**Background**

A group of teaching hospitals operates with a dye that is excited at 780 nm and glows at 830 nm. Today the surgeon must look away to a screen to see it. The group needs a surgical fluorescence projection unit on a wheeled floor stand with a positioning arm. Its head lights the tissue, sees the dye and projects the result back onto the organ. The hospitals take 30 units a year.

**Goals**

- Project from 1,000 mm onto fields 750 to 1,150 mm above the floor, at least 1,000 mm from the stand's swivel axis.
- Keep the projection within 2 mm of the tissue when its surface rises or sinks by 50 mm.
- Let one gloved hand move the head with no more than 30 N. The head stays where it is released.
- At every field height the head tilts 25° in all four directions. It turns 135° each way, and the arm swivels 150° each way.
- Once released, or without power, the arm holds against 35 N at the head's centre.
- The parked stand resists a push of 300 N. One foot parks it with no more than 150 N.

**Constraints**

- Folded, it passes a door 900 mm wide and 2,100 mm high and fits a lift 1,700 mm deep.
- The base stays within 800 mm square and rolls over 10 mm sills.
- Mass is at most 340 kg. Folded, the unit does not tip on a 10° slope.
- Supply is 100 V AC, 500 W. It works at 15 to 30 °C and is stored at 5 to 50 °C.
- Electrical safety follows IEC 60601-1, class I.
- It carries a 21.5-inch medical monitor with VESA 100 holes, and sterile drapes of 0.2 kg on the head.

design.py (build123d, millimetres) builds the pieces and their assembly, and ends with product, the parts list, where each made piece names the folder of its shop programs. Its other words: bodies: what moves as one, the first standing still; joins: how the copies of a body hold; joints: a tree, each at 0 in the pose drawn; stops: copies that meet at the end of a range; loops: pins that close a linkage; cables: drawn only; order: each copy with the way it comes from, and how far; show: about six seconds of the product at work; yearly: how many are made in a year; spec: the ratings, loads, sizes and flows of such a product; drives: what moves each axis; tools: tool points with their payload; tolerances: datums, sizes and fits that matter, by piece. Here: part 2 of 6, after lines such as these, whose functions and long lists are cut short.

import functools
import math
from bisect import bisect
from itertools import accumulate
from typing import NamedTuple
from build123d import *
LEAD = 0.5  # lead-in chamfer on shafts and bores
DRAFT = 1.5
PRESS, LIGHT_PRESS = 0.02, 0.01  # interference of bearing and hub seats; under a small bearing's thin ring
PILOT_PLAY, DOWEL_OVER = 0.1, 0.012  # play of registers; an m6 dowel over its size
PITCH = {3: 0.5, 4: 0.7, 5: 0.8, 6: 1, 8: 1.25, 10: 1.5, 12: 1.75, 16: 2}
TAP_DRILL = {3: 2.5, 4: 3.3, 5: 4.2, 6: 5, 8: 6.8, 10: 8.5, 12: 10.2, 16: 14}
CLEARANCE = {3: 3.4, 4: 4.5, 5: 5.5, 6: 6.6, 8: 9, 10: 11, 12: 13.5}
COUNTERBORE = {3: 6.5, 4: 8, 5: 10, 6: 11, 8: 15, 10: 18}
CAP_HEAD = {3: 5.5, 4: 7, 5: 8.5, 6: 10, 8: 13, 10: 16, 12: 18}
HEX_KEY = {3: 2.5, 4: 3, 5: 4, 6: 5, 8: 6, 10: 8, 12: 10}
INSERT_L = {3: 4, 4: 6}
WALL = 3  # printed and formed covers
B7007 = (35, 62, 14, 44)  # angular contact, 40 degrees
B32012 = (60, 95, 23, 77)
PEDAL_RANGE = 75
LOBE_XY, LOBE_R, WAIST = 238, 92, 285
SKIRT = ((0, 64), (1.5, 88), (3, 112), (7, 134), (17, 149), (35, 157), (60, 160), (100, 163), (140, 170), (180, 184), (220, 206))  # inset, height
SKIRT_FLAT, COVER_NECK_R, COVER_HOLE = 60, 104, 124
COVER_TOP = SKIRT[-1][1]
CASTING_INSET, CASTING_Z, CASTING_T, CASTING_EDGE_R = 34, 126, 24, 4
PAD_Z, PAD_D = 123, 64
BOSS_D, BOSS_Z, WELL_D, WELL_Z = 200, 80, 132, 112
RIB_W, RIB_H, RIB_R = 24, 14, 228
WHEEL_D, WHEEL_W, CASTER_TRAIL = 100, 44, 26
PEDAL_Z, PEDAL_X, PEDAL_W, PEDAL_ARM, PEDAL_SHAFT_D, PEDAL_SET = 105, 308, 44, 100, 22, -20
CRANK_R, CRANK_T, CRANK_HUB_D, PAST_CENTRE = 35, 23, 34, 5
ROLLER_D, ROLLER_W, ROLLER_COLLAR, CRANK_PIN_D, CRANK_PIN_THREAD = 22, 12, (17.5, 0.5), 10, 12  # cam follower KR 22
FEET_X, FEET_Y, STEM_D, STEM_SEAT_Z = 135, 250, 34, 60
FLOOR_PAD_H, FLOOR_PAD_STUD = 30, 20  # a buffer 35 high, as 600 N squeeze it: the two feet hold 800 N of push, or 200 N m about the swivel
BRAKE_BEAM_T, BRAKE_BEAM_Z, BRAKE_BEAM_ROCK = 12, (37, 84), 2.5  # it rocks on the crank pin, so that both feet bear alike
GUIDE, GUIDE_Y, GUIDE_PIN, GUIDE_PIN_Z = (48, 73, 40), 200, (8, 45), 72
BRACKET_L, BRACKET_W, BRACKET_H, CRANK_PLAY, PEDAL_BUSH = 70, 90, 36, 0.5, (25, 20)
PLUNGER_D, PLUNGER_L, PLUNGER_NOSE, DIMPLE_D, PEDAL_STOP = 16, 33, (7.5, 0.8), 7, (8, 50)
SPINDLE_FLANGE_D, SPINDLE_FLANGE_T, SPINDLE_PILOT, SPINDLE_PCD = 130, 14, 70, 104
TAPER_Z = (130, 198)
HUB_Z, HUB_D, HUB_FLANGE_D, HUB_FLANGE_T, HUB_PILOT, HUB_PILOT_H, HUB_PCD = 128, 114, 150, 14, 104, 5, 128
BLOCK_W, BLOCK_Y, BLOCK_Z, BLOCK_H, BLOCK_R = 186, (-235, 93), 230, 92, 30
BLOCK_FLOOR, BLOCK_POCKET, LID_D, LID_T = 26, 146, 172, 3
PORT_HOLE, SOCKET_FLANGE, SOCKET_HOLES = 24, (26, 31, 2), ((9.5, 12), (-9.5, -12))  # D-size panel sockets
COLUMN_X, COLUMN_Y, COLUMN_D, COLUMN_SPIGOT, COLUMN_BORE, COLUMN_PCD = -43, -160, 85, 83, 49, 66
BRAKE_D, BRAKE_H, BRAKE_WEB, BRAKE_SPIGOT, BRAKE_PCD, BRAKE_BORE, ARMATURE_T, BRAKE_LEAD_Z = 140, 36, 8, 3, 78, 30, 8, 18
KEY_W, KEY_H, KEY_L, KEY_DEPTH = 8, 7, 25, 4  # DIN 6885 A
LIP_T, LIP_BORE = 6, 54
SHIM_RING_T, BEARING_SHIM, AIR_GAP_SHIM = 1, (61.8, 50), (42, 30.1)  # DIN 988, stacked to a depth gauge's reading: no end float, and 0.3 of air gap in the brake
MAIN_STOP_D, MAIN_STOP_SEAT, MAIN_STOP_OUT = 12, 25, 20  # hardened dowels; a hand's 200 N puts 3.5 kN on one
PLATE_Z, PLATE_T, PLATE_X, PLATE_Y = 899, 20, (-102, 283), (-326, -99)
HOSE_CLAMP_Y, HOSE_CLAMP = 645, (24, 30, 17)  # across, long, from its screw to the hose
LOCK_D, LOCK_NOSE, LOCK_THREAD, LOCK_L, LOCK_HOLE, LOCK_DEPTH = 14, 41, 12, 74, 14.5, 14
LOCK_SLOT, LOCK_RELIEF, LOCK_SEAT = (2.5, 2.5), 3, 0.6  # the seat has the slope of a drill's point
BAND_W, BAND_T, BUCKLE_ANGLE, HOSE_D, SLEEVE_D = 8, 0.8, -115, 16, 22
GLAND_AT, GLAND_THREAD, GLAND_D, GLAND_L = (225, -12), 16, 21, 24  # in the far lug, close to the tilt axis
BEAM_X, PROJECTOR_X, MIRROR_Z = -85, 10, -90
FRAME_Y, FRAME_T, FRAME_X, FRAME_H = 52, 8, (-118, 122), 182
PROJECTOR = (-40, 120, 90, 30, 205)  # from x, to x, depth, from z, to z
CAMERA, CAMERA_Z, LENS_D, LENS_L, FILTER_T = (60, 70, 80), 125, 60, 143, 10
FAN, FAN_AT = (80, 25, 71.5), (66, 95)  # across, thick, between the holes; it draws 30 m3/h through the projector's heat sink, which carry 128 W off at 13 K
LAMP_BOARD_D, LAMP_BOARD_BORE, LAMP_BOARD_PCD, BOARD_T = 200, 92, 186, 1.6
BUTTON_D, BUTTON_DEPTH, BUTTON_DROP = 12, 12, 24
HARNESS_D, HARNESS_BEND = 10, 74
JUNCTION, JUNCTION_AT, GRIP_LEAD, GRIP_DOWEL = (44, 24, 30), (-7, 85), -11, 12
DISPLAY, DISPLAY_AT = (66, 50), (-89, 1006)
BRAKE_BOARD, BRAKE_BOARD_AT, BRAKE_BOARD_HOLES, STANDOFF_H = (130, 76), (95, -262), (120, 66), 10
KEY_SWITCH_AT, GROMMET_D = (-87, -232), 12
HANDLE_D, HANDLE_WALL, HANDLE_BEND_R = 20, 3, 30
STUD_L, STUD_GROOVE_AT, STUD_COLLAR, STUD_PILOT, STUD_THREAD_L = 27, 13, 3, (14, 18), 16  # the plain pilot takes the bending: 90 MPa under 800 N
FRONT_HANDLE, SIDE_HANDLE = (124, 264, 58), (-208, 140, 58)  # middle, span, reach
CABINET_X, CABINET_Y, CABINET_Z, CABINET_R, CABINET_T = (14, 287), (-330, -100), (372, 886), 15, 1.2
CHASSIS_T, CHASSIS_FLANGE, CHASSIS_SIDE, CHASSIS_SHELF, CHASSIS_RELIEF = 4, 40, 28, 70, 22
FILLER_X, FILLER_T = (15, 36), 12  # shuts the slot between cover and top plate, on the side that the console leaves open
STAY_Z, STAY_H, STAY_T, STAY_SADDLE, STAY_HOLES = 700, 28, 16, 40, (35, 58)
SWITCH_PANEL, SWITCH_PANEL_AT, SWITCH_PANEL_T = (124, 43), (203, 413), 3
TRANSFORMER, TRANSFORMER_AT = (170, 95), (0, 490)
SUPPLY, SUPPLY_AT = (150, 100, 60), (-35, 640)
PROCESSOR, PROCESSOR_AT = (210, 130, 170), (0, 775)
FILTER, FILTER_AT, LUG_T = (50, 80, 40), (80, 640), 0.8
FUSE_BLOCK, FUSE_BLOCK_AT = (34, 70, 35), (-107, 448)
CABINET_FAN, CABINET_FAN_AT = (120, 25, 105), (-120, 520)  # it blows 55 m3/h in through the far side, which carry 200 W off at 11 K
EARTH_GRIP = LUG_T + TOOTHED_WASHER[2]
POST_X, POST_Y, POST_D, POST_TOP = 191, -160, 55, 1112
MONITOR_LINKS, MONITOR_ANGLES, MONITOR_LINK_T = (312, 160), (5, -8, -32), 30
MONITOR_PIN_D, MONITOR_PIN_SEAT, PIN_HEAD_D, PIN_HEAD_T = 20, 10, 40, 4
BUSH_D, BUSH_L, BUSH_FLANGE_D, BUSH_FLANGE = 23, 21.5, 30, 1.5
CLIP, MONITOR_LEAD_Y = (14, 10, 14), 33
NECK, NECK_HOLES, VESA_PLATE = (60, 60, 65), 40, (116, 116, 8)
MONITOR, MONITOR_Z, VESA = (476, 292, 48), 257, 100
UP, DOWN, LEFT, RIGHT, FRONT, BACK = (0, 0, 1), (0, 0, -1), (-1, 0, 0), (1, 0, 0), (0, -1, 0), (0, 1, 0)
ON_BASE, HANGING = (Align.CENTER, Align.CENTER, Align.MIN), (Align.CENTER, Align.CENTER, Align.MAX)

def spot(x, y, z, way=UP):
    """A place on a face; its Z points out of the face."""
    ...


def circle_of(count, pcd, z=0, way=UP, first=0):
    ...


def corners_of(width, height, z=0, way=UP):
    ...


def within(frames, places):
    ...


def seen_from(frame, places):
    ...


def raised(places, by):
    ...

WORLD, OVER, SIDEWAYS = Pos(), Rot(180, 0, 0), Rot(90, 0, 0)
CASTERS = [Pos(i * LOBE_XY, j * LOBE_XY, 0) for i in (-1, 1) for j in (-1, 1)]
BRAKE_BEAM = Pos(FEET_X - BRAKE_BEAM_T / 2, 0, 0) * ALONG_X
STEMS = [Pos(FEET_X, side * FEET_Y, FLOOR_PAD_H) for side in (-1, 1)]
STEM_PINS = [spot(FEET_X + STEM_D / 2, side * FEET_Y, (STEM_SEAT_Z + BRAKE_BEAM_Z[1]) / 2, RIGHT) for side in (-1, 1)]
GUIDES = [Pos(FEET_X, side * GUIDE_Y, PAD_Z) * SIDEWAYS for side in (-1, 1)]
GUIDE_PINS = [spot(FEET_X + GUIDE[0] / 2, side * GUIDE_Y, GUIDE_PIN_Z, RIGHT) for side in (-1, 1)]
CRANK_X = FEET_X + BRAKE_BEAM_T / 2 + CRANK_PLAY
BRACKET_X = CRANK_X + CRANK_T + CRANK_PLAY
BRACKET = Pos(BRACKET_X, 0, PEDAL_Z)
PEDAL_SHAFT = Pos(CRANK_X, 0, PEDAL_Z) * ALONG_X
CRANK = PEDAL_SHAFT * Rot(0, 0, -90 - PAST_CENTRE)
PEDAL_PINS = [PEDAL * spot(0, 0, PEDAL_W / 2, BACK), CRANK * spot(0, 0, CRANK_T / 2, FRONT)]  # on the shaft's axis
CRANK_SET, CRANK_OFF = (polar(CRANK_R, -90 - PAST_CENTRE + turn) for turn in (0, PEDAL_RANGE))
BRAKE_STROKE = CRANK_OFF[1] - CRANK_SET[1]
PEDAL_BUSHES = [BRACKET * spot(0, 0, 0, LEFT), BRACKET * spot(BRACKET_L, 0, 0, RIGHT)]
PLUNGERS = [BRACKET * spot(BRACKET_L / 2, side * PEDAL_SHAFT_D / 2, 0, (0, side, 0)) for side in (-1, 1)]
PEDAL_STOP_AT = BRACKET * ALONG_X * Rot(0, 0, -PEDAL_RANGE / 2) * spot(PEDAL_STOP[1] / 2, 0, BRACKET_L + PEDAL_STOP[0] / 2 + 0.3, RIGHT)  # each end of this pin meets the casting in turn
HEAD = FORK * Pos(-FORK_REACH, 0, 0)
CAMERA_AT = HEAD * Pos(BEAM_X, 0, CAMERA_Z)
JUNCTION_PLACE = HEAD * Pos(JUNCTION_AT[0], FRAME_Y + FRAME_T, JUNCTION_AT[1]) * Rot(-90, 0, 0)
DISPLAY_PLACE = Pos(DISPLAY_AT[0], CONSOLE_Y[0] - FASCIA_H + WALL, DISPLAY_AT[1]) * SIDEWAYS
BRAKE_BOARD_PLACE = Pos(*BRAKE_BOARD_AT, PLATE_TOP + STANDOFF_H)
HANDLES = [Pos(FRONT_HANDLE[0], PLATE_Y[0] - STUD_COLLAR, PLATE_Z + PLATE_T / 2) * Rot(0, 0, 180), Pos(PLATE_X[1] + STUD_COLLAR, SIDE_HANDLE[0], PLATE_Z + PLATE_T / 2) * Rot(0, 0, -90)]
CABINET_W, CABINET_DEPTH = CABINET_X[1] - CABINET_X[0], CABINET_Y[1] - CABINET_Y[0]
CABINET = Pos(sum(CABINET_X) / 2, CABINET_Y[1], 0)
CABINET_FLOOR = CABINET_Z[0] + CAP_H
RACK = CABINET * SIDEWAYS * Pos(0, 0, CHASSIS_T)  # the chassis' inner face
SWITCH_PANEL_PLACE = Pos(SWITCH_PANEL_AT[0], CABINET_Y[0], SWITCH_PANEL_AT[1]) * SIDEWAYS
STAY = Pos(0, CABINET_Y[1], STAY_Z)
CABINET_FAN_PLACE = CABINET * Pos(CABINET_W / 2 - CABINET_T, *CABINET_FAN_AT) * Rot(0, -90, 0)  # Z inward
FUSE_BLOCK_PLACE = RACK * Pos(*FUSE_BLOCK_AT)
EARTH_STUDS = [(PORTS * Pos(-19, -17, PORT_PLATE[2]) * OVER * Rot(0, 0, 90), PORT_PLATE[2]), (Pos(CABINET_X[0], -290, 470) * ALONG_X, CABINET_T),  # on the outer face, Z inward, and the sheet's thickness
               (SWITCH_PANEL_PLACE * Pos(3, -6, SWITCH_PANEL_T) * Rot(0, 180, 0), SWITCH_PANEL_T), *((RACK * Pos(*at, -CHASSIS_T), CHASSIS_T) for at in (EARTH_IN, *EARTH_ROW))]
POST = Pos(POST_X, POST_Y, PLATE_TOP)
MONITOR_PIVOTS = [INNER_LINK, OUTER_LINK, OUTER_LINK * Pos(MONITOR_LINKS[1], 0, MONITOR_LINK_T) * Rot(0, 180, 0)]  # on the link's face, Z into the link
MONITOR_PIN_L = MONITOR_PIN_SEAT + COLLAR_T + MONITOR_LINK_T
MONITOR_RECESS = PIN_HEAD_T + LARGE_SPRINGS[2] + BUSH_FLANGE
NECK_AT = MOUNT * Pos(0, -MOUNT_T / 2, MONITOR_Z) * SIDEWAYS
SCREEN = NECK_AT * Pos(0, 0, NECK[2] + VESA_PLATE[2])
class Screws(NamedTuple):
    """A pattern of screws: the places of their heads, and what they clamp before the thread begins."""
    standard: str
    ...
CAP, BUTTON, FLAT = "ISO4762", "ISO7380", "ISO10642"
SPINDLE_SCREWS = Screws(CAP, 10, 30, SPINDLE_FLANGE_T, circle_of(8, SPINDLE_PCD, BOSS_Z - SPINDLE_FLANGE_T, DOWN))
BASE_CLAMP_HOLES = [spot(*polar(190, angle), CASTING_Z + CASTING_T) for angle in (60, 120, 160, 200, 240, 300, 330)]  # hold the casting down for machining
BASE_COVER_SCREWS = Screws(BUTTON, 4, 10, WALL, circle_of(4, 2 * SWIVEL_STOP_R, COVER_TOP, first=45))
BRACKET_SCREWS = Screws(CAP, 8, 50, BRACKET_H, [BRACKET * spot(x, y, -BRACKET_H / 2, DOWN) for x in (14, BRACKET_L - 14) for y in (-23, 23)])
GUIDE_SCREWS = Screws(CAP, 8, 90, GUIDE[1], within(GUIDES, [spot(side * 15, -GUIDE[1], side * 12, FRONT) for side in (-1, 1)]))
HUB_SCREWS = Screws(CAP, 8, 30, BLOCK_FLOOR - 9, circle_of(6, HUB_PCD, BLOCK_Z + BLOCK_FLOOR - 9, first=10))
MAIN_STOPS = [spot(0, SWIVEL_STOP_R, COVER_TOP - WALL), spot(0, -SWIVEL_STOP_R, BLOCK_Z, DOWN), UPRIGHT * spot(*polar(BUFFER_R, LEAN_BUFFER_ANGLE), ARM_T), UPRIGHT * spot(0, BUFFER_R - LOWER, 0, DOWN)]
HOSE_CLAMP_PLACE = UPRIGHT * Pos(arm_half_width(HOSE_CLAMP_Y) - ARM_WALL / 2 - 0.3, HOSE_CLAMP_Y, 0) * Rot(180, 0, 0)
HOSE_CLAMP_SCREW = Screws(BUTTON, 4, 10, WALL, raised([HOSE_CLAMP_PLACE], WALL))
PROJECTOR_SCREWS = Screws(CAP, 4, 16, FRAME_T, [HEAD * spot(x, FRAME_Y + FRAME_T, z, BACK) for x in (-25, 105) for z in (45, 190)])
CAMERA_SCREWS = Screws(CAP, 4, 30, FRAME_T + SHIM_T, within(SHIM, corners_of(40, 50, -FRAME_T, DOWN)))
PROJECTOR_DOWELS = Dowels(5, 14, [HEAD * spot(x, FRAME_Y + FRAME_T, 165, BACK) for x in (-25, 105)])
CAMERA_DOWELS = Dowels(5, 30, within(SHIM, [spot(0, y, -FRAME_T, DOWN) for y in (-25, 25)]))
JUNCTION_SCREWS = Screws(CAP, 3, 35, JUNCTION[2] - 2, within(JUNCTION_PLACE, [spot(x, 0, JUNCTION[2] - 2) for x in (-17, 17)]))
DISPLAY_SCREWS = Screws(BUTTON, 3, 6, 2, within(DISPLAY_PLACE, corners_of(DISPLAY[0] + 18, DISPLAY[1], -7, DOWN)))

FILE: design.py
STANDOFFS = within(BRAKE_BOARD_PLACE, corners_of(*BRAKE_BOARD_HOLES, -STANDOFF_H))
BRAKE_BOARD_SCREWS = Screws(BUTTON, 3, 6, BOARD_T, raised(STANDOFFS, STANDOFF_H + BOARD_T))
HANDLE_SCREWS = [frame * spot(side * span / 2, STUD_GROOVE_AT, -HANDLE_D / 2, DOWN) for frame, (_, span, _) in zip(HANDLES, (FRONT_HANDLE, SIDE_HANDLE)) for side in (-1, 1)]
CHASSIS_SCREWS = Screws(CAP, 6, 20, CHASSIS_T, [CABINET * spot(x, -24, PLATE_Z - CHASSIS_T, DOWN) for x in (-100, -30, 90)])
FILLER_SCREWS = Screws(BUTTON, 4, 20, FILLER_T, [spot(sum(FILLER_X) / 2, y, PLATE_Z - FILLER_T, DOWN) for y in (-270, -180)])
STAY_SCREWS = Screws(CAP, 6, 20, CHASSIS_T, [STAY * spot(x, -CHASSIS_T, 0, FRONT) for x in STAY_HOLES])
SADDLE_SCREWS = Screws(CAP, 8, 50, CABINET_Y[1] + STAY_T - COLUMN_Y - COLUMN_D / 2, [STAY * spot(COLUMN_X, STAY_T, z, BACK) for z in (-7, 7)])
CABINET_SCREWS = Screws(BUTTON, 4, 6, CABINET_T, [CABINET * spot(side * CABINET_W / 2, -13, z, (side, 0, 0)) for side in (-1, 1) for z in (440, 635, 830)])
CAP_SCREWS = Screws(BUTTON, 4, 8, WALL, [CABINET * spot(x, y, CABINET_FLOOR - WALL, DOWN) for x in (-100, 100) for y in (-22, -58)])
SWITCH_PANEL_SCREWS = Screws(BUTTON, 3, 8, SWITCH_PANEL_T, within(SWITCH_PANEL_PLACE, [spot(x, 0, SWITCH_PANEL_T) for x in (-56, 56)]))
TRANSFORMER_SCREW = Screws(CAP, 8, 25, CHASSIS_T, [RACK * spot(*TRANSFORMER_AT, -CHASSIS_T, DOWN)])
RACK_UNITS = ((SUPPLY, SUPPLY_AT), (PROCESSOR, PROCESSOR_AT), (FILTER, FILTER_AT))
RACK_SCREWS = Screws(BUTTON, 4, 10, CHASSIS_T, [RACK * Pos(*at) * place for size, at in RACK_UNITS for place in corners_of(size[0] - 20, size[1] - 20, -CHASSIS_T, DOWN)])
FUSE_BLOCK_SCREWS = Screws(BUTTON, 4, 10, CHASSIS_T, within(FUSE_BLOCK_PLACE, [spot(0, side * (FUSE_BLOCK[1] / 2 - 8), -CHASSIS_T, DOWN) for side in (-1, 1)]))
CABINET_FAN_SCREWS = Screws(BUTTON, 4, 30, CABINET_T + CABINET_FAN[1], within(CABINET_FAN_PLACE, corners_of(CABINET_FAN[2], CABINET_FAN[2], -CABINET_T, DOWN)))
EARTH_SCREW = Screws(BUTTON, 4, 8, EARTH_GRIP, [Pos(45, -290, PLATE_Z - EARTH_GRIP) * Rot(0, 180, 0), Pos(40, -230, CABINET_FLOOR + EARTH_GRIP)])  # top plate, cap
POST_SCREWS = Screws(CAP, 8, 35, PLATE_T, within(POST, circle_of(4, 36, -PLATE_T, DOWN, 45)))
MONITOR_PIN_SCREWS = Screws(CAP, 8, 50, MONITOR_PIN_L - 9, raised(MONITOR_PIVOTS, MONITOR_LINK_T - 9))
NECK_SCREWS = Screws(CAP, 6, 80, FRAME_T + NECK[2], within(NECK_AT, corners_of(NECK_HOLES, NECK_HOLES, -FRAME_T, DOWN)))
VESA_SCREWS = Screws(CAP, 4, 16, VESA_PLATE[2], within(SCREEN, corners_of(VESA, VESA, -VESA_PLATE[2], DOWN)))  # VESA MIS-D 100


# ---- Features, cut in the part that is being built

def drill(places, d, depth):
    with Locations(*places):
        Cylinder(d / 2, depth, align=HANGING, mode=Mode.SUBTRACT)


def tap(places, m, depth):
    """A blind thread, with the tap drill running on beyond it."""
    drill(places, m, depth)
    drill(places, TAP_DRILL[m], depth + math.ceil(2 * PITCH[m]))


def ream(places, d, depth):
    drill(places, d, depth)
    drill(places, d - 0.2, depth + 0.5)


def seat(places, d, depth):
    """A bore with its lead-in."""
    drill(places, d, depth)
    with Locations(*places):
        Cone(d / 2 - 0.1, d / 2 + LEAD, LEAD + 0.1, align=HANGING, mode=Mode.SUBTRACT)


def clear_for(screws, frame, sunk=0, some=slice(None)):
    """Clearance holes, counterbored by sunk, or countersunk for flat heads."""
    places, m = seen_from(frame, screws.places[some]), screws.m
    drill(raised(places, 1), CLEARANCE[m], screws.grip + 1.5)
    if sunk:
        drill(raised(places, sunk), COUNTERBORE[m], sunk)
    if screws.standard == FLAT:
        with Locations(*raised(places, 1)):
            Cone(m / 2, 1.12 * m + 1, 0.62 * m + 1, align=HANGING, mode=Mode.SUBTRACT)


def thread_for(screws, frame, through=0, some=slice(None)):
    places = raised(seen_from(frame, screws.places[some]), -screws.grip)
    if through:
        drill(raised(places, 0.5), screws.m, through + 1)
    else:
        tap(places, screws.m, math.ceil(screws.length - screws.grip + 1.5 * PITCH[screws.m]))


def inserts_for(screws, frame, some=slice(None)):
    drill(raised(seen_from(frame, screws.places[some]), -screws.grip), screws.m + 1, INSERT_L[screws.m] + 1.5)


def ream_for(dowels, frame, some=slice(None)):
    ream(seen_from(frame, dowels.places[some]), dowels.d, dowels.length + 0.5)


def hole_and_slot(dowels, frame):
    """The first dowel places the unit; the second clocks it, in a slot that points at the first."""
    first, second = seen_from(frame, dowels.places)
    ream([first], dowels.d, dowels.length + 0.5)
    with BuildSketch(Plane(second.position, x_dir=first.position - second.position, z_dir=Plane(second).z_dir)) as slot:
        SlotCenterToCenter(1, dowels.d)
    extrude(slot.sketch, -dowels.length - 1, dir=Plane(second).z_dir, mode=Mode.SUBTRACT)


def stop_slot(frame, r, d, first, last, depth):
    """The arc in which a pin of d runs; its ends are the stops."""
    width = d + 1
    short = math.degrees(0.5 / r)
    with BuildSketch(Plane(frame)) as slot:
        SlotArc(Edge.make_circle(r, start_angle=first + short, end_angle=last - short), width)
    extrude(slot.sketch, -depth, dir=Plane(frame).z_dir, mode=Mode.SUBTRACT)


def stud_holes(frame, some):
    for place, t in EARTH_STUDS[some]:
        drill(seen_from(frame, [place * OVER]), 4, t)


def lock_guide(place, length):
    """A lock pin's guide, which ends in the drill's point, and the thread behind it."""
    drill([place], LOCK_D, LOCK_NOSE)
    with Locations(place * Pos(0, 0, -LOCK_NOSE)):
        Cone(0, LOCK_D / 2, LOCK_SEAT * LOCK_D / 2, align=HANGING, mode=Mode.SUBTRACT)
    drill([place], LOCK_THREAD, length)


def half_section(outside, bore=(), start=0, lead=LEAD):
    """Half the section of a turned piece along Z, from (diameter, up to z) steps. Open corners get the lead-in."""
    def flank(steps, way):
        sizes, points = [way * d for d, _ in steps], []
        groove = [0 < k < len(steps) - 1 and sizes[k] < min(sizes[k - 1], sizes[k + 1]) for k in range(len(steps))]
        for k, (d, end) in enumerate(steps):
            begin = steps[k - 1][1] if k else start
            for z, inward, other in ((begin, 1, k - 1), (end, -1, k + 1)):
                fall = (sizes[k] - sizes[other]) / 2 * (not groove[other]) if 0 <= other < len(steps) else d
                c = round(min(lead, fall / 2, (end - begin) / 3), 1)
                points += [(d / 2 - way * c, z), (d / 2, z + inward * c)][::inward] if c > 0 else [(d / 2, z)]
        return points

    inner = flank(bore, -1) if bore else [(0, start), (0, outside[-1][1])]
    with BuildSketch(Plane.XZ) as section_sketch:
        Polygon(*dict.fromkeys(flank(outside, 1) + inner[::-1]), align=None)
    return section_sketch.sketch


def make_ring(outside, bore, length, lead=0):
    with BuildPart() as ring:
        revolve(half_section([(outside, length)], [(bore, length)], lead=lead))
    return ring.part


def top_edges(builder):
    return builder.faces().sort_by(Axis.Z)[-1].outer_wire().edges()


def bottom_edges(builder):
    return builder.faces().sort_by(Axis.Z)[0].outer_wire().edges()


# ---- Sculpted bodies

def outline_at(x, y0, y1, z0, z1, n, mid, slope, side):
    """The outline across X at x: y0 to y1 wide at height mid, z0 to z1 high. n: 2 an ellipse, 3 full, 6 nearly square; (above, below) if they differ. Both halves lean in from mid by slope, the draft."""
    y, half, edges = (y0 + y1) / 2, (y1 - y0) / 2, []
    for high, power in zip((z1 - mid, z0 - mid), n if isinstance(n, tuple) else (n, n)):
        if abs(high) < 1e-6:
            edges.append(Edge.make_line((x, y1, mid), (x, y0, mid)))
            continue
        lean = min(slope * abs(high), 0.6 * half)
        turns = [k * math.pi / 400 for k in range(401)]
        rise = [abs(math.sin(t)) ** (2 / power) if 0 < k < 400 else 0 for k, t in enumerate(turns)]
        fine = [Vector(x, y + (half - lean * r) * math.copysign(abs(math.cos(t)) ** (2 / power), math.cos(t)), mid + high * r) for t, r in zip(turns, rise)]
        run = [0, *accumulate((b - a).length for a, b in zip(fine, fine[1:]))]
        spots = [(bisect(run, s := run[-1] * k / 12) - 1, s) for k in range(1, 12)]
        points = [fine[0], *(fine[i] + (fine[i + 1] - fine[i]) * ((s - run[i]) / (run[i + 1] - run[i])) for i, s in spots), fine[-1]]
        ways = [Vector(0, -lean, way * high).normalized() * (run[-1] / 12) for way in (1, -1)]
        edges.append(Edge.make_spline(points, ways, parameters=list(range(13)), scale=False))
    return Wire([edges[side < 0], Edge.make_line((x, y0, mid), (x, y1, mid))] if side else edges)


def rounded(s, depth, how):
    """Rows that close the end s over depth: a "dome", a barrel about "y" or "z" (which narrows at its tip, for draft), or "flat" with an edge of that radius."""
    x, y0, y1, z0, z1, n, mid = s
    y, out = (y0 + y1) / 2, []
    for f in (0.12, 0.2, 0.3, 0.4, 0.5, 0.6, 0.7, 0.8, 0.87, 0.93, 0.97, 0.99, 1):
        fy, fz = {"dome": (f, f), "y": (1, f), "z": (f, 1 - (1 - f) ** 4 * 1.3), "flat": (1, 1)}[how]
        edge = abs(depth) * (1 - f) * (how == "flat")
        out.append((x + depth * (1 - math.sqrt(1 - f * f)), y + (y0 - y) * fy + edge, y + (y1 - y) * fy - edge, mid + (z0 - mid) * fz + edge, mid + (z1 - mid) * fz - edge, n, mid))
    return out


def even(rows):
    """Rows at even steps, on curves that pass through the given ones and never overshoot them: a loft through uneven sections bulges."""
    flat = [(*r[:5], *(r[5] if isinstance(r[5], tuple) else (r[5], r[5])), r[6]) for r in rows]
    steps = [math.hypot(b[0] - a[0], max(abs(v - u) for u, v in zip(a[1:5], b[1:5]))) for a, b in zip(flat, flat[1:])]
    rates = [[(v - u) / h for u, v in zip(a, b)] for a, b, h in zip(flat, flat[1:], steps)]
    slopes = [rates[0], *([2 * p * q / (p + q) if p * q > 0 else 0 for p, q in zip(a, b)] for a, b in zip(rates, rates[1:])), rates[-1]]
    out, count = [], min(max(round(sum(steps) / 15), 20), 40)
    for i in range(count):
        s, k = i * sum(steps) / (count - 1), 0
        while k < len(steps) - 1 and s > steps[k]:
            s, k = s - steps[k], k + 1
        t, h = s / steps[k], steps[k]
        r = [(1 + 2 * t) * (1 - t) ** 2 * a + t * (1 - t) ** 2 * h * p + t * t * (3 - 2 * t) * b + t * t * (t - 1) * h * q for a, b, p, q in zip(flat[k], flat[k + 1], slopes[k], slopes[k + 1])]
        out.append((*r[:5], (r[5], r[6]), r[7]))
    return out


def laid(rows, wall, start, end, past):
    rows = [(*r[:5], r[5] if len(r) > 5 else 2.5, r[6] if len(r) > 6 else (r[3] + r[4]) / 2) for r in rows]
    if wall:
        slope = lambda k, i: (rows[min(k + 1, len(rows) - 1)][i] - rows[max(k - 1, 0)][i]) / (rows[min(k + 1, len(rows) - 1)][0] - rows[max(k - 1, 0)][0])
        rows = [(r[0], *(r[i] + wall * math.hypot(1, slope(k, i)) * (1 if i % 2 else -1) for i in range(1, 5)), *r[5:]) for k, r in enumerate(rows)]
    for way, how in ((1, start), (-1, end)):
        first, rest = (rows[0], rows[1:]) if way > 0 else (rows[-1], rows[-2::-1])
        first = (first[0] + way * (wall if how else -past * bool(wall)), *first[1:])
        rows = ((rounded(first, way * max(how[0] - wall, 1), how[1]) if how else [first]) + rest)[::way]
    return even(rows)


def body(rows, wall=0.0, start=None, end=None, side=0, past=1.0, draft=1.5, at=Plane.XY):
    """A smooth solid along X through rows (x, y0, y1, z0, z1, n, mid); n and mid may be left off; mid = z0 (a flat bottom) is for solid bodies with square or dome ends only.
    start, end: (depth, "dome", "y", "z" or "flat") closes that end inside the first or last x, round or with an edge radius, and the next row lies further in than depth; None cuts it square and leaves it open.
    With wall: the room inside, which runs past an open end. side: 1 or -1 gives only what lies above or below mid; a room then reaches 1 past it, so that a half shell is the one less the other. at: where X, Y and Z lie."""
    rows = [(*r[:6], r[6] - side * bool(wall)) for r in laid(rows, wall, start, end, past)]
    near = [(rows[max(k - 1, 0)], rows[min(k + 1, len(rows) - 1)]) for k in range(len(rows))]
    steep = [min(math.hypot(1, max(abs(b[1] - a[1]), abs(b[2] - a[2])) / (b[0] - a[0])), 4) for a, b in near]
    return Solid.make_loft([at * outline_at(*r, math.tan(math.radians(draft)) * s, side) for r, s in zip(rows, steep)])


# ---- Standard parts and bought units

def hex_socket(z, key, depth):
    with BuildSketch(Plane.XY.offset(z)) as socket:
        RegularPolygon(key / 2, 6, major_radius=False)
    extrude(socket.sketch, -depth, mode=Mode.SUBTRACT)


@functools.cache
def make_screw(standard, m, length):
    tip = min(0.12 * m, 0.6)
    head = {CAP: [(m / 2, 0), (CAP_HEAD[m] / 2, 0), (CAP_HEAD[m] / 2, 0.9 * m), (CAP_HEAD[m] / 2 - 0.1 * m, m), (0, m)],
            BUTTON: [(m / 2, 0), (0.92 * m, 0), (0.92 * m, 0.1 * m), (0.7 * m, 0.38 * m), (0.4 * m, 0.55 * m), (0, 0.55 * m)],
            FLAT: [(m / 2, -0.62 * m), (1.12 * m, 0), (0, 0)]}[standard]
    with BuildPart() as screw:
        with BuildSketch(Plane.XZ):
            Polygon((0, -length), (m / 2 - tip, -length), (m / 2, tip - length), *head, align=None)
        revolve()
        hex_socket(head[-1][1], HEX_KEY[m] if standard == CAP else 0.62 * m, (0.55 if standard == CAP else 0.35) * m)
    return screw.part


def make_set_screw(m, length):
    with BuildPart() as screw:
        revolve(half_section([(m, 0)], start=-length))
        hex_socket(0, m / 2, length / 3)
    return screw.part


def make_nut(m, flats, height):
    with BuildPart() as nut:
        with BuildSketch():
            RegularPolygon(flats / 2, 6, major_radius=False)
        extrude(amount=height)
        drill([Pos(0, 0, height)], m, height)
    return nut.part


def make_dowel(d, length):
    with BuildPart() as dowel:
        revolve(half_section([(d, length)], lead=0.1 * d))
    return dowel.part


def make_insert(m):
    with BuildPart() as insert:
        revolve(half_section([(m + 1, 0)], [(m, 0)], start=-INSERT_L[m], lead=0))
    return insert.part


def make_lock_nut(bore, outside, width):
    with BuildPart() as nut:
        revolve(half_section([(outside - min(9, outside / 5), 1.5), (outside, width)], [(bore, width)]))
        with PolarLocations(outside / 2, 4):
            Box(4, 5, 2 * width, mode=Mode.SUBTRACT)
    return nut.part


def make_inner_ring(size):
    bore, _, width, race = size
    return make_ring(race, bore, width, LEAD)


def make_outer_ring(size):
    """With the balls and seals, which stand back from the faces."""
    _, outside, width, race = size
    rim = (outside + race) / 2 + 0.1 * (outside - race)
    with BuildPart() as ring:
        revolve(half_section([(outside, width)], [(race + 0.04, width)]))
        drill([Pos(0, 0, width), OVER], rim, 0.4)
    return ring.part


def make_disc_springs(outside, bore, height):
    """Two cones face to face, as squeezed."""
    r, big, t = bore / 2, outside / 2, 0.36 * height
    with BuildPart() as springs:
        with BuildSketch(Plane.XZ):
            Polygon((r, 0), (r + 1, 0), (big, height / 2 - t), (big, height / 2 + t), (r + 1, height), (r, height), (r, height - t), (big - 1, height / 2), (r, t), align=None)
        revolve()
    return springs.part


def make_key():
    with BuildPart() as key:
        with BuildSketch():
            SlotOverall(KEY_L, KEY_W)
        extrude(amount=KEY_H)
    return key.part


def make_hard_dowel(d, length):
    return make_dowel(d + DOWEL_OVER, length)


def make_brake_field():
    with BuildPart() as field:
        revolve(half_section([(B7007[1] - 0.06, 0), (BRAKE_D, BRAKE_H)], [(LIP_BORE, BRAKE_WEB), (96, BRAKE_H)], start=-BRAKE_SPIGOT))
        drill(circle_of(4, BRAKE_PCD, BRAKE_WEB, first=45), CLEARANCE[6], BRAKE_WEB)
    return field.part


def make_brake_armature():
    top = BRAKE_H + ARMATURE_T
    with BuildPart() as armature:
        revolve(half_section([(48, BRAKE_H), (BRAKE_D, top)], [(BRAKE_BORE, top)], start=BRAKE_WEB))
        with Locations((BRAKE_BORE / 2, 0, 0)):
            Box(2 * (KEY_H - KEY_DEPTH) + 0.6, KEY_W, top, align=ON_BASE, mode=Mode.SUBTRACT)
        drill(circle_of(4, BRAKE_PCD, top, first=45), 13, ARMATURE_T)
    return armature.part


def make_caster_stem():
    with BuildPart() as stem:
        revolve(half_section([(20, PAD_Z - 8), (46, PAD_Z), (16, PAD_Z + 22)], start=PAD_Z - 18))
    return stem.part


def make_caster_fork():
    hub_z = WHEEL_D / 2
    with BuildPart() as fork:
        with BuildSketch(Plane.XZ):
            Polygon((-26, PAD_Z - 8), (-26, PAD_Z - 24), (CASTER_TRAIL - 12, hub_z - 8), (CASTER_TRAIL + 12, hub_z - 8), (CASTER_TRAIL + 26, PAD_Z - 24), (30, PAD_Z - 8), align=None)
        extrude(amount=WHEEL_W / 2 + 4, both=True)
        with Locations(Pos(CASTER_TRAIL, 0, hub_z) * SIDEWAYS):
            Cylinder(WHEEL_D / 2 + 3, WHEEL_W + 1, mode=Mode.SUBTRACT)
            Cylinder(5, WHEEL_W + 8)
        drill([Pos(0, 0, PAD_Z - 8)], 20.1, 10.1)
    return fork.part


def make_caster_wheel():
    with BuildPart() as wheel:
        Cylinder(WHEEL_D / 2, WHEEL_W)
        fillet(wheel.edges().filter_by(GeomType.CIRCLE), 12)
        Cylinder(5.05, WHEEL_W, mode=Mode.SUBTRACT)
    return wheel.part


def make_floor_pad():
    with BuildPart() as pad:
        Cone(STEM_D / 2 - 3, STEM_D / 2, FLOOR_PAD_H, align=ON_BASE)
        fillet(bottom_edges(pad), 2)
        Cylinder(4, FLOOR_PAD_H + FLOOR_PAD_STUD, align=ON_BASE)
    return pad.part


def make_plunger():
    """Two face each other across the pedal shaft. With the brake off their round noses drop 2 into its dimples: 2.3 N m, against 0.85 of the hanging beam."""
    nose, out = PLUNGER_NOSE
    with BuildPart() as plunger:
        revolve(half_section([(PLUNGER_D, out + PLUNGER_L)], start=out))
        with Locations((0, 0, nose / 2 - 0.04)):
            Sphere(nose / 2)
        hex_socket(out + PLUNGER_L, 8, 5)
    return plunger.part


def make_crank_pin():
    """The cam follower's stud. Z runs into the crank."""
    collar, t = ROLLER_COLLAR
    with BuildPart() as stud:
        revolve(half_section([(collar, -t - ROLLER_W), (CRANK_PIN_D, -t), (collar, 0), (CRANK_PIN_D, CRANK_T)], start=-2 * t - ROLLER_W, lead=0))
        with BuildSketch(Plane.XY.offset(-2 * t - ROLLER_W)):
            RegularPolygon(2.5, 6, major_radius=False)
        extrude(amount=4, mode=Mode.SUBTRACT)
    return stud.part


def make_socket(nose, reach):
    """A panel socket of D size."""
    with BuildPart() as socket:
        with BuildSketch():
            RectangleRounded(*SOCKET_FLANGE[:2], 3.5)
            with Locations(*SOCKET_HOLES):
                Circle(1.6, mode=Mode.SUBTRACT)
        extrude(amount=SOCKET_FLANGE[2])
        Cylinder(PORT_HOLE / 2 - 0.2, 16, align=HANGING)
        drill([Pos(0, 0, SOCKET_FLANGE[2])], 17, 9)
        with Locations((0, 0, -7)):
            Cylinder(nose / 2, reach, align=ON_BASE)
    return socket.part


def make_stud_knob(d, height, neck, neck_l, m, stud):
    with BuildPart() as knob:
        with Locations((0, 0, neck_l)):
            Cylinder(d / 2, height, align=ON_BASE)
        fillet(top_edges(knob), 0.3 * min(d, 2 * height))
        Cylinder(neck / 2, neck_l + 1, align=ON_BASE)
        Cylinder(m / 2, stud, align=HANGING)
    return knob.part


def make_grommet():
    with BuildPart() as grommet:
        revolve(half_section([(GROMMET_D + 2, -WALL), (GROMMET_D, 0), (GROMMET_D + 5, 2)], [(6.2, 2)], start=-WALL - 2))
    return grommet.part


def make_key_switch():
    with BuildPart() as switch:
        revolve(half_section([(16, 0), (19, 18), (9, 38)], start=-PLATE_T - 4))
    return switch.part


def make_key_tag():
    with BuildPart() as tag:
        with BuildSketch(Plane.XZ):
            with Locations((7, 49)):
                RectangleRounded(30, 22, 5)
        extrude(amount=2, both=True)
    return tag.part


def make_band(tube, hose, off, width, t):
    """It rings a tube, and the harness beside it."""
    r = tube / 2 + 0.03
    with BuildPart() as band:
        for grow, mode in ((t, Mode.ADD), (0, Mode.SUBTRACT)):
            with BuildSketch():
                Circle(r + grow)
                with Locations((off, 0)):
                    Circle(hose / 2 + 0.05 + grow)
                with Locations((off / 2, 0)):
                    Rectangle(off, hose - 1 + 2 * grow)
                if grow:
                    with PolarLocations(r + 2, 1, BUCKLE_ANGLE):
                        RectangleRounded(5, 1.25 * width, 1)
            extrude(amount=width / 2, both=True, mode=mode)
    return band.part


def make_hose_clamp():
    """The hose runs along Y, beside the screw."""
    d, length, reach = HOSE_CLAMP
    with BuildPart() as clamp:
        with BuildSketch(Plane.XZ):
            with Locations((reach, d / 2)):
                Circle(d / 2)
            with Locations((-6, 0)):
                Rectangle(reach + 6, WALL, align=Align.MIN)
            with Locations((reach, d / 2)):
                Circle(HOSE_D / 2 + 0.05, mode=Mode.SUBTRACT)
        extrude(amount=length / 2, both=True)
        clear_for(HOSE_CLAMP_SCREW, HOSE_CLAMP_PLACE)
    return clamp.part


def make_gland():
    """As closed on the harness."""
    with BuildPart() as gland:
        revolve(half_section([(GLAND_THREAD, 0), (GLAND_D, 5), (GLAND_THREAD, 8), (GLAND_D - 1, GLAND_L)], [(HARNESS_D, GLAND_L)], start=-7, lead=1))
    return gland.part


def make_equipotential_pin():
    with BuildPart() as pin:
        revolve(half_section([(6, 0), (12, 3), (6, 16)], start=-9))
    return pin.part


def make_bush():
    top = MONITOR_LINK_T - MONITOR_RECESS + BUSH_FLANGE
    with BuildPart() as bush:
        revolve(half_section([(BUSH_D, top - BUSH_FLANGE), (BUSH_FLANGE_D, top)], [(MONITOR_PIN_D, top)], start=top - BUSH_L, lead=0.3))
    return bush.part


def make_cable_clip():
    with BuildPart() as clip:
        Box(*CLIP, align=(Align.CENTER, Align.MIN, Align.CENTER))
        drill([spot(CLIP[0] / 2, MONITOR_LEAD_Y - POST_D / 2, 0, RIGHT)], 6.4, CLIP[0])
    return clip.part


def make_monitor():
    width, height, depth = MONITOR
    with BuildPart() as monitor:
        with BuildSketch():
            RectangleRounded(width - 120, height - 70, 20)
        with BuildSketch(Plane.XY.offset(depth - 18)):
            RectangleRounded(width, height, 6)
        loft()
        extrude(monitor.faces().sort_by(Axis.Z)[-1], 18)
        with Locations((0, 2, depth)):
            Box(width - 12, height - 16, 2, align=HANGING, mode=Mode.SUBTRACT)
        drill(corners_of(VESA, VESA, 0, DOWN), 4, 10)
    return monitor.part


def make_block(width, height, depth, corner=0, holes=()):
    with BuildPart() as unit:
        with BuildSketch():
            RectangleRounded(width, height, corner) if corner else Rectangle(width, height)
        extrude(amount=depth)
        if holes:
            drill(holes, 4, 8)
    return unit.part


def make_rack_unit(size):
    return make_block(*size, 4, corners_of(size[0] - 20, size[1] - 20, 0, DOWN))


def make_transformer():
    with BuildPart() as transformer:
        Cylinder(TRANSFORMER[0] / 2, TRANSFORMER[1], align=ON_BASE)
        fillet(transformer.edges().filter_by(GeomType.CIRCLE), 18)
        drill([Pos(0, 0, TRANSFORMER[1])], 60, 30)
        drill([OVER], 8, 26)
    return transformer.part

def make_rocker():
    with BuildPart() as rocker:
        Box(25, 31, 2, align=ON_BASE)
        Box(18, 24, 6, align=ON_BASE)
        Box(21.8, 27.8, 30, align=HANGING)
        with BuildSketch(Plane.YZ):
            Polygon((-13.5, -8), (13.5, -8), (14.5, -SWITCH_PANEL_T - 0.1), (-14.5, -SWITCH_PANEL_T - 0.1), align=None)
        extrude(amount=5, both=True)
    return rocker.part


def make_earth_lug():
    with BuildPart() as lug:
        with BuildSketch():
            Circle(4.5)
            with Locations((0, 8)):
                Rectangle(5, 14)
            Circle(2.15, mode=Mode.SUBTRACT)
        extrude(amount=LUG_T)
    return lug.part


def make_clinch_stud():
    with BuildPart() as stud:
        revolve(half_section([(4, 12)], lead=0))
    return stud.part


def make_standoff():
    with BuildPart() as standoff:
        with BuildSketch():
            RegularPolygon(2.75, 6, major_radius=False)
        extrude(amount=STANDOFF_H)
        Cylinder(1.5, 6, align=HANGING)
        drill([Pos(0, 0, STANDOFF_H)], 3, 7)
    return standoff.part


def make_display():
    with BuildPart() as display:
        with Locations((0, 0, -7)):
            Box(DISPLAY[0] + 26, DISPLAY[1] + 10, 2, align=ON_BASE)
            Box(*DISPLAY, 9, align=ON_BASE)
        clear_for(DISPLAY_SCREWS, DISPLAY_PLACE)
    return display.part


def make_push_button():
    with BuildPart() as button:
        revolve(half_section([(BUTTON_D, 0), (BUTTON_D + 2, 1.5), (BUTTON_D - 3, 4)], start=1 - BUTTON_DEPTH, lead=0.3))
    return button.part


def make_projector():
    x0, x1, depth, z0, z1 = PROJECTOR
    with BuildPart() as projector:
        with Locations(((x0 + x1) / 2, FRAME_Y - depth / 2, z0)):
            Box(x1 - x0, depth, z1 - z0, align=ON_BASE)
        with Locations((FAN_AT[0], FRAME_Y - depth / 2, FAN_AT[1])), GridLocations(8, 0, 9, 1):  # the heat sink's channels run right through, to the fan
            Box(5.5, depth, FAN[0] - 12, mode=Mode.SUBTRACT)
        with Locations((PROJECTOR_X, 0, z0)):
            Cylinder(26, 62, align=HANGING)
        drill(raised(seen_from(HEAD, PROJECTOR_SCREWS.places), -FRAME_T), 4, 10)
        hole_and_slot(PROJECTOR_DOWELS, HEAD)
    return projector.part


def make_camera():
    with BuildPart() as camera:
        Box(*CAMERA, align=ON_BASE)
        drill([OVER], 25.4, 6)  # C-mount
        drill(raised(seen_from(CAMERA_AT, CAMERA_SCREWS.places), -CAMERA_SCREWS.grip), 4, 7)
        hole_and_slot(CAMERA_DOWELS, CAMERA_AT)
    return camera.part


def make_lens():
    with BuildPart() as lens:
        revolve(half_section([(LENS_D, -95), (LENS_D - 4, -80), (LENS_D, -30), (40, 0), (25.4, 4)], start=-LENS_L))
        drill([Pos(0, 0, -LENS_L) * OVER], 55, 5)
    return lens.part


def make_filter():
    with BuildPart() as band_cut:
        revolve(half_section([(LENS_D, 0), (55, 4)], start=-FILTER_T))
        drill([Pos(0, 0, -FILTER_T) * OVER], 50, 3)
    return band_cut.part


def make_pane(d, thickness):
    with BuildPart() as pane:
        Cylinder(d / 2, thickness, align=ON_BASE)
    return pane.part


def make_fan(size, thickness, holes):
    with BuildPart() as fan:
        with BuildSketch():
            RectangleRounded(size, size, 4)
            Circle(size / 2 - 2, mode=Mode.SUBTRACT)
            Circle(size / 5)
            with PolarLocations(size / 3, 7):
                Rectangle(0.35 * size, size / 16, rotation=20)
        extrude(amount=thickness)
        drill(corners_of(holes, holes, thickness), CLEARANCE[4], thickness)
    return fan.part


def make_junction_box():
    with BuildPart() as box:
        add(make_block(*JUNCTION, 2))
        clear_for(JUNCTION_SCREWS, JUNCTION_PLACE, sunk=2)
    return box.part


def make_clinch_nut():
    with BuildPart() as nut:
        revolve(half_section([(4.2, 0), (6.3, 1.5)], [(3, 1.5)], start=-0.9, lead=0))
    return nut.part

# ---- Base

def lobed(inset):
    """The base's outline: four round lobes and the hollow arcs between them."""
    r, waist = LOBE_R - inset, WAIST - inset
    hollow = (LOBE_XY**2 + (waist - LOBE_XY) ** 2 - r**2) / (2 * (r - waist + LOBE_XY))
    share = r / (r + hollow)
    a, b = LOBE_XY + (waist + hollow - LOBE_XY) * share, LOBE_XY * (1 - share)
    tip = LOBE_XY + r / math.sqrt(2)
    quarter = [Edge.make_three_point_arc((a, -b), (waist, 0), (a, b)), Edge.make_three_point_arc((a, b), (tip, tip), (b, a))]
    return Wire([edge.rotate(Axis.Z, 90 * k) for k in range(4) for edge in quarter])


@functools.cache
def base_dome(depth=0, below=0):
    """The cover's skin, or what lies depth under it: the outline draws in, then blends to a round neck."""
    profile, sections, count = Edge.make_spline([(u, z) for u, z in SKIRT]), [], 48
    for k in range(25):
        point, way = profile.position_at(k / 24), profile.tangent_at(k / 24)
        u, z = point.X + depth * way.Y * (0.55 if k == 24 else 1), point.Y - depth * way.X
        z = COVER_TOP - depth if k == 24 else SKIRT[0][1] - below if k == 0 else z
        blend, rim = max(u - SKIRT_FLAT, 0) / (SKIRT[-1][0] - SKIRT_FLAT), lobed(min(u, SKIRT_FLAT))
        hollow, lobe = rim.edges()[0], rim.edges()[1]
        quarter = [hollow.position_at(i / 7) for i in range(7)] + [lobe.position_at(i / 5) for i in range(5)]
        points = [p.rotate(Axis.Z, 90 * turn) for turn in range(4) for p in quarter]
        points = [p * (1 - blend) + p.normalized() * COVER_NECK_R * blend + Vector(0, 0, z) for p in points]
        run = [0, *accumulate(([1.7] * 7 + [1] * 5) * 4)]
        sections.append(Wire([Edge.make_spline(points[:count], periodic=True, parameters=run)]))
    return Solid.make_loft(sections)


def make_base_cover():
    with BuildPart() as cover:
        add(base_dome())
        add(base_dome(WALL, 2), mode=Mode.SUBTRACT)
        drill([Pos(0, 0, COVER_TOP)], COVER_HOLE, WALL + 1)
        clear_for(BASE_COVER_SCREWS, WORLD)
        drill(raised(MAIN_STOPS[:1], WALL), MAIN_STOP_D + 2, WALL + 1)
        drill([spot(WAIST + 5, 0, PEDAL_Z, RIGHT)], PEDAL_SHAFT_D + 3, 20)
    return cover.part


def base_well(stock=0):
    """The cored room in which the swivel hub turns."""
    with BuildPart() as well:
        with BuildSketch(Plane.XY.offset(WELL_Z)):
            Circle(WELL_D / 2)
        extrude(amount=COVER_TOP - WALL + stock - WELL_Z, taper=-DRAFT)
        fillet(bottom_edges(well), 5)
    return well.part


def base_as_cast(stock=0):
    top = CASTING_Z + CASTING_T
    with BuildPart() as casting:
        extrude(Face(lobed(CASTING_INSET)).moved(Pos(0, 0, CASTING_Z)), CASTING_T, dir=UP, taper=2 * DRAFT)
        fillet(top_edges(casting), 6)
        fillet(bottom_edges(casting), CASTING_EDGE_R)
        with BuildSketch(Plane.XY.offset(CASTING_Z)):
            Circle(BOSS_D / 2)
        extrude(amount=COVER_TOP - WALL + stock - CASTING_Z, taper=DRAFT)
        fillet([e for e in casting.edges().filter_by(GeomType.CIRCLE) if abs(e.center().Z - top) < 0.01 and e.is_closed], 6)
        with BuildSketch(Plane.XY.offset(CASTING_Z)):
            Circle(BOSS_D / 2 - 6)
        extrude(amount=BOSS_Z - stock - CASTING_Z, taper=DRAFT)
        fillet([e for e in casting.edges().filter_by(GeomType.CIRCLE) if abs(e.center().Z - CASTING_Z) < 0.01 and e.is_closed], 6)
        for angle in (45, 135):
            with BuildPart() as rib:
                with BuildSketch(Plane.XY.offset(CASTING_Z)):
                    SlotOverall(2 * RIB_R, RIB_W, rotation=angle)
                extrude(amount=-RIB_H, taper=10)
                fillet(bottom_edges(rib), CASTING_EDGE_R)
        with BuildSketch(Plane.XY.offset(CASTING_Z)):
            with Locations(*CASTERS):
                Circle(PAD_D / 2)
            with Locations((BRACKET_X + (BRACKET_L + PEDAL_STOP[0]) / 2, 0)):
                RectangleRounded(BRACKET_L + PEDAL_STOP[0] + 6, BRACKET_W + 4, 6)
            with Locations((FEET_X, -GUIDE_Y), (FEET_X, GUIDE_Y)):
                RectangleRounded(GUIDE[0] + 6, GUIDE[2] + 6, 6)
        extrude(amount=PAD_Z - stock - CASTING_Z, taper=10)
        add(base_well(stock), mode=Mode.SUBTRACT)
    return casting.part


def make_base_casting():
    with BuildPart() as casting:
        add(base_as_cast())
        seat([spot(0, 0, BOSS_Z, DOWN)], SPINDLE_PILOT, WELL_Z - BOSS_Z)
        thread_for(SPINDLE_SCREWS, WORLD)
        drill(raised(CASTERS, CASTING_Z + CASTING_T), 16, CASTING_Z + CASTING_T - PAD_Z)
        drill(BASE_CLAMP_HOLES, CLEARANCE[6], CASTING_T + 1)
        for screws in (BRACKET_SCREWS, GUIDE_SCREWS, BASE_COVER_SCREWS):
            thread_for(screws, WORLD)
        ream(MAIN_STOPS[:1], MAIN_STOP_D, MAIN_STOP_SEAT)
    return casting.part


def make_brake_bracket():
    with BuildPart() as bracket:
        with BuildSketch(Plane.XY.offset(-BRACKET_H / 2)):
            with Locations((BRACKET_L / 2, 0)):
                RectangleRounded(BRACKET_L, BRACKET_W, 4)
        extrude(amount=BRACKET_H)
        seat(seen_from(BRACKET, PEDAL_BUSHES), PEDAL_BUSH[0], BRACKET_L)
        drill([spot(BRACKET_L / 2, -BRACKET_W / 2, 0, FRONT)], PLUNGER_D, BRACKET_W)
        clear_for(BRACKET_SCREWS, BRACKET)
    return bracket.part


DIMPLES = within(Rot(0, 0, -PEDAL_RANGE), seen_from(PEDAL_SHAFT, PLUNGERS))


def make_pedal_shaft():
    with BuildPart() as shaft:
        revolve(half_section([(PEDAL_SHAFT_D - 0.06, PEDAL_X + PEDAL_W - CRANK_X)]))
        drill(DIMPLES, 3, 4)
        with Locations(*DIMPLES):
            Cone(0, DIMPLE_D / 2, DIMPLE_D / 2, align=HANGING, mode=Mode.SUBTRACT)
        drill(seen_from(PEDAL_SHAFT, [PEDAL_STOP_AT]), *PEDAL_STOP)
        drill(raised(seen_from(PEDAL_SHAFT, PEDAL_PINS), PEDAL_SHAFT_D / 2), 6, PEDAL_SHAFT_D)
    return shaft.part


def make_pedal():
    hub = 18
    with BuildPart() as pedal:
        with BuildSketch() as outline:
            Circle(hub)
            SlotOverall(2 * PEDAL_ARM, 16)
            fillet([v for v in outline.vertices() if abs(v.X) < hub and abs(abs(v.Y) - 8) < 0.01], 12)
        extrude(amount=PEDAL_W)
        seat([Pos(0, 0, PEDAL_W)], PEDAL_SHAFT_D, PEDAL_W)
        drill([spot(0, hub, PEDAL_W / 2, BACK)], 6, 2 * hub)
    return pedal.part


def make_crank():
    with BuildPart() as crank:
        with BuildSketch():
            with Locations((CRANK_R / 2, 0)):
                SlotCenterToCenter(CRANK_R, CRANK_HUB_D)
        extrude(amount=CRANK_T)
        seat([Pos(0, 0, CRANK_T)], PEDAL_SHAFT_D, CRANK_T)
        drill([Pos(CRANK_R, 0, CRANK_T)], CRANK_PIN_D, CRANK_T)  # reamed for the stud, and M10 x 1 behind
        drill(raised(seen_from(CRANK, PEDAL_PINS[1:]), CRANK_HUB_D / 2), 6, CRANK_HUB_D)
    return crank.part


def make_brake_beam():
    """X runs from foot to foot, Y up from the floor."""
    (low, high), end, knee, hump = BRAKE_BEAM_Z, FEET_Y + STEM_D / 2 - 2, GUIDE_Y + GUIDE[2] / 4, 8
    half = [(50, high + hump), (80, high), (end, high), (end, STEM_SEAT_Z), (FEET_Y - STEM_D / 2 - 6, STEM_SEAT_Z), (knee, low)]
    with BuildPart() as beam:
        with BuildSketch() as outline:
            Polygon(*half[::-1], *[(-y, z) for y, z in half], align=None)
            fillet(outline.vertices(), 4)
            with Locations(((CRANK_SET[0] + CRANK_OFF[0]) / 2, PEDAL_Z + CRANK_SET[1])):
                SlotCenterToCenter(CRANK_OFF[0] - CRANK_SET[0] + 2, ROLLER_D + 0.1, mode=Mode.SUBTRACT)
            with Locations(*[(side * GUIDE_Y, GUIDE_PIN_Z - BRAKE_STROKE / 2) for side in (-1, 1)]):
                SlotCenterToCenter(BRAKE_STROKE + 2 * BRAKE_BEAM_ROCK, GUIDE_PIN[0] + 0.6, rotation=90, mode=Mode.SUBTRACT)
        extrude(amount=BRAKE_BEAM_T)
        drill(seen_from(BRAKE_BEAM, STEM_PINS), GUIDE_PIN[0], STEM_D)
    return beam.part


def make_brake_guide():
    """A fork under the casting, close to a foot: its prongs and its pin take the push on the stand. Y points up."""
    width, height, depth = GUIDE
    with BuildPart() as guide:
        with BuildSketch():
            RectangleRounded(width, height, 2, align=(Align.CENTER, Align.MAX))
            with Locations((0, -height)):
                SlotOverall(2 * (height - 7), BRAKE_BEAM_T + 0.6, rotation=90, mode=Mode.SUBTRACT)
        extrude(amount=depth / 2, both=True)
        drill(seen_from(GUIDES[0], GUIDE_PINS[:1]), GUIDE_PIN[0], width)
        clear_for(GUIDE_SCREWS, GUIDES[0], some=slice(2))
    return guide.part


def make_foot_stem():
    with BuildPart() as stem:
        Cylinder(STEM_D / 2, BRAKE_BEAM_Z[1] - FLOOR_PAD_H, align=ON_BASE)
        with Locations((0, 0, STEM_SEAT_Z - FLOOR_PAD_H)):
            Box(BRAKE_BEAM_T + 0.4, STEM_D, STEM_D, align=ON_BASE, mode=Mode.SUBTRACT)
        drill(seen_from(STEMS[0], STEM_PINS[:1]), GUIDE_PIN[0], STEM_D)
        tap([OVER], 8, FLOOR_PAD_STUD + 2)
    return stem.part


# ---- Swivel and column

KEY_SEAT = Pos(BRAKE_BORE / 2 - KEY_DEPTH, 0, (BRAKE_WEB + BRAKE_H + ARMATURE_T) / 2) * Rot(0, 90, 0)  # from a brake's face


def keyway(brake_z):
    with BuildSketch(Plane(Pos(0, 0, brake_z) * KEY_SEAT)) as slot:
        SlotOverall(KEY_L, KEY_W)
    extrude(slot.sketch, KEY_H, mode=Mode.SUBTRACT)


def make_spindle():
    brake_z, nut_z = BLOCK_Z + BLOCK_FLOOR, TAPER_Z[1] + B32012[2]
    with BuildPart() as spindle:  # M60 x 2 for the lock nut KM12
        revolve(half_section([(SPINDLE_FLANGE_D, BOSS_Z), (SPINDLE_PILOT - 0.03, TAPER_Z[0]), (B32012[0] + PRESS, nut_z - 4), (B32012[0] - 3, nut_z), (B32012[0], nut_z + 13), (AIR_GAP_SHIM[0], brake_z + BRAKE_WEB - SHIM_RING_T),
                              (BRAKE_BORE + PRESS, brake_z + BRAKE_H + ARMATURE_T)], start=BOSS_Z - SPINDLE_FLANGE_T, lead=1))
        clear_for(SPINDLE_SCREWS, WORLD)
        keyway(brake_z)
    return spindle.part


def make_swivel_hub():
    seat_d, top = B32012[1] - 2 * PRESS, BLOCK_Z + HUB_PILOT_H
    with BuildPart() as hub:
        revolve(half_section([(HUB_D, BLOCK_Z - HUB_FLANGE_T), (HUB_FLANGE_D, BLOCK_Z), (HUB_PILOT - PILOT_PLAY, top)], [(seat_d, TAPER_Z[0] + B32012[2]), (seat_d - 7, TAPER_Z[1]), (seat_d, top)], start=HUB_Z))
        thread_for(HUB_SCREWS, WORLD, through=HUB_FLANGE_T)
    return hub.part
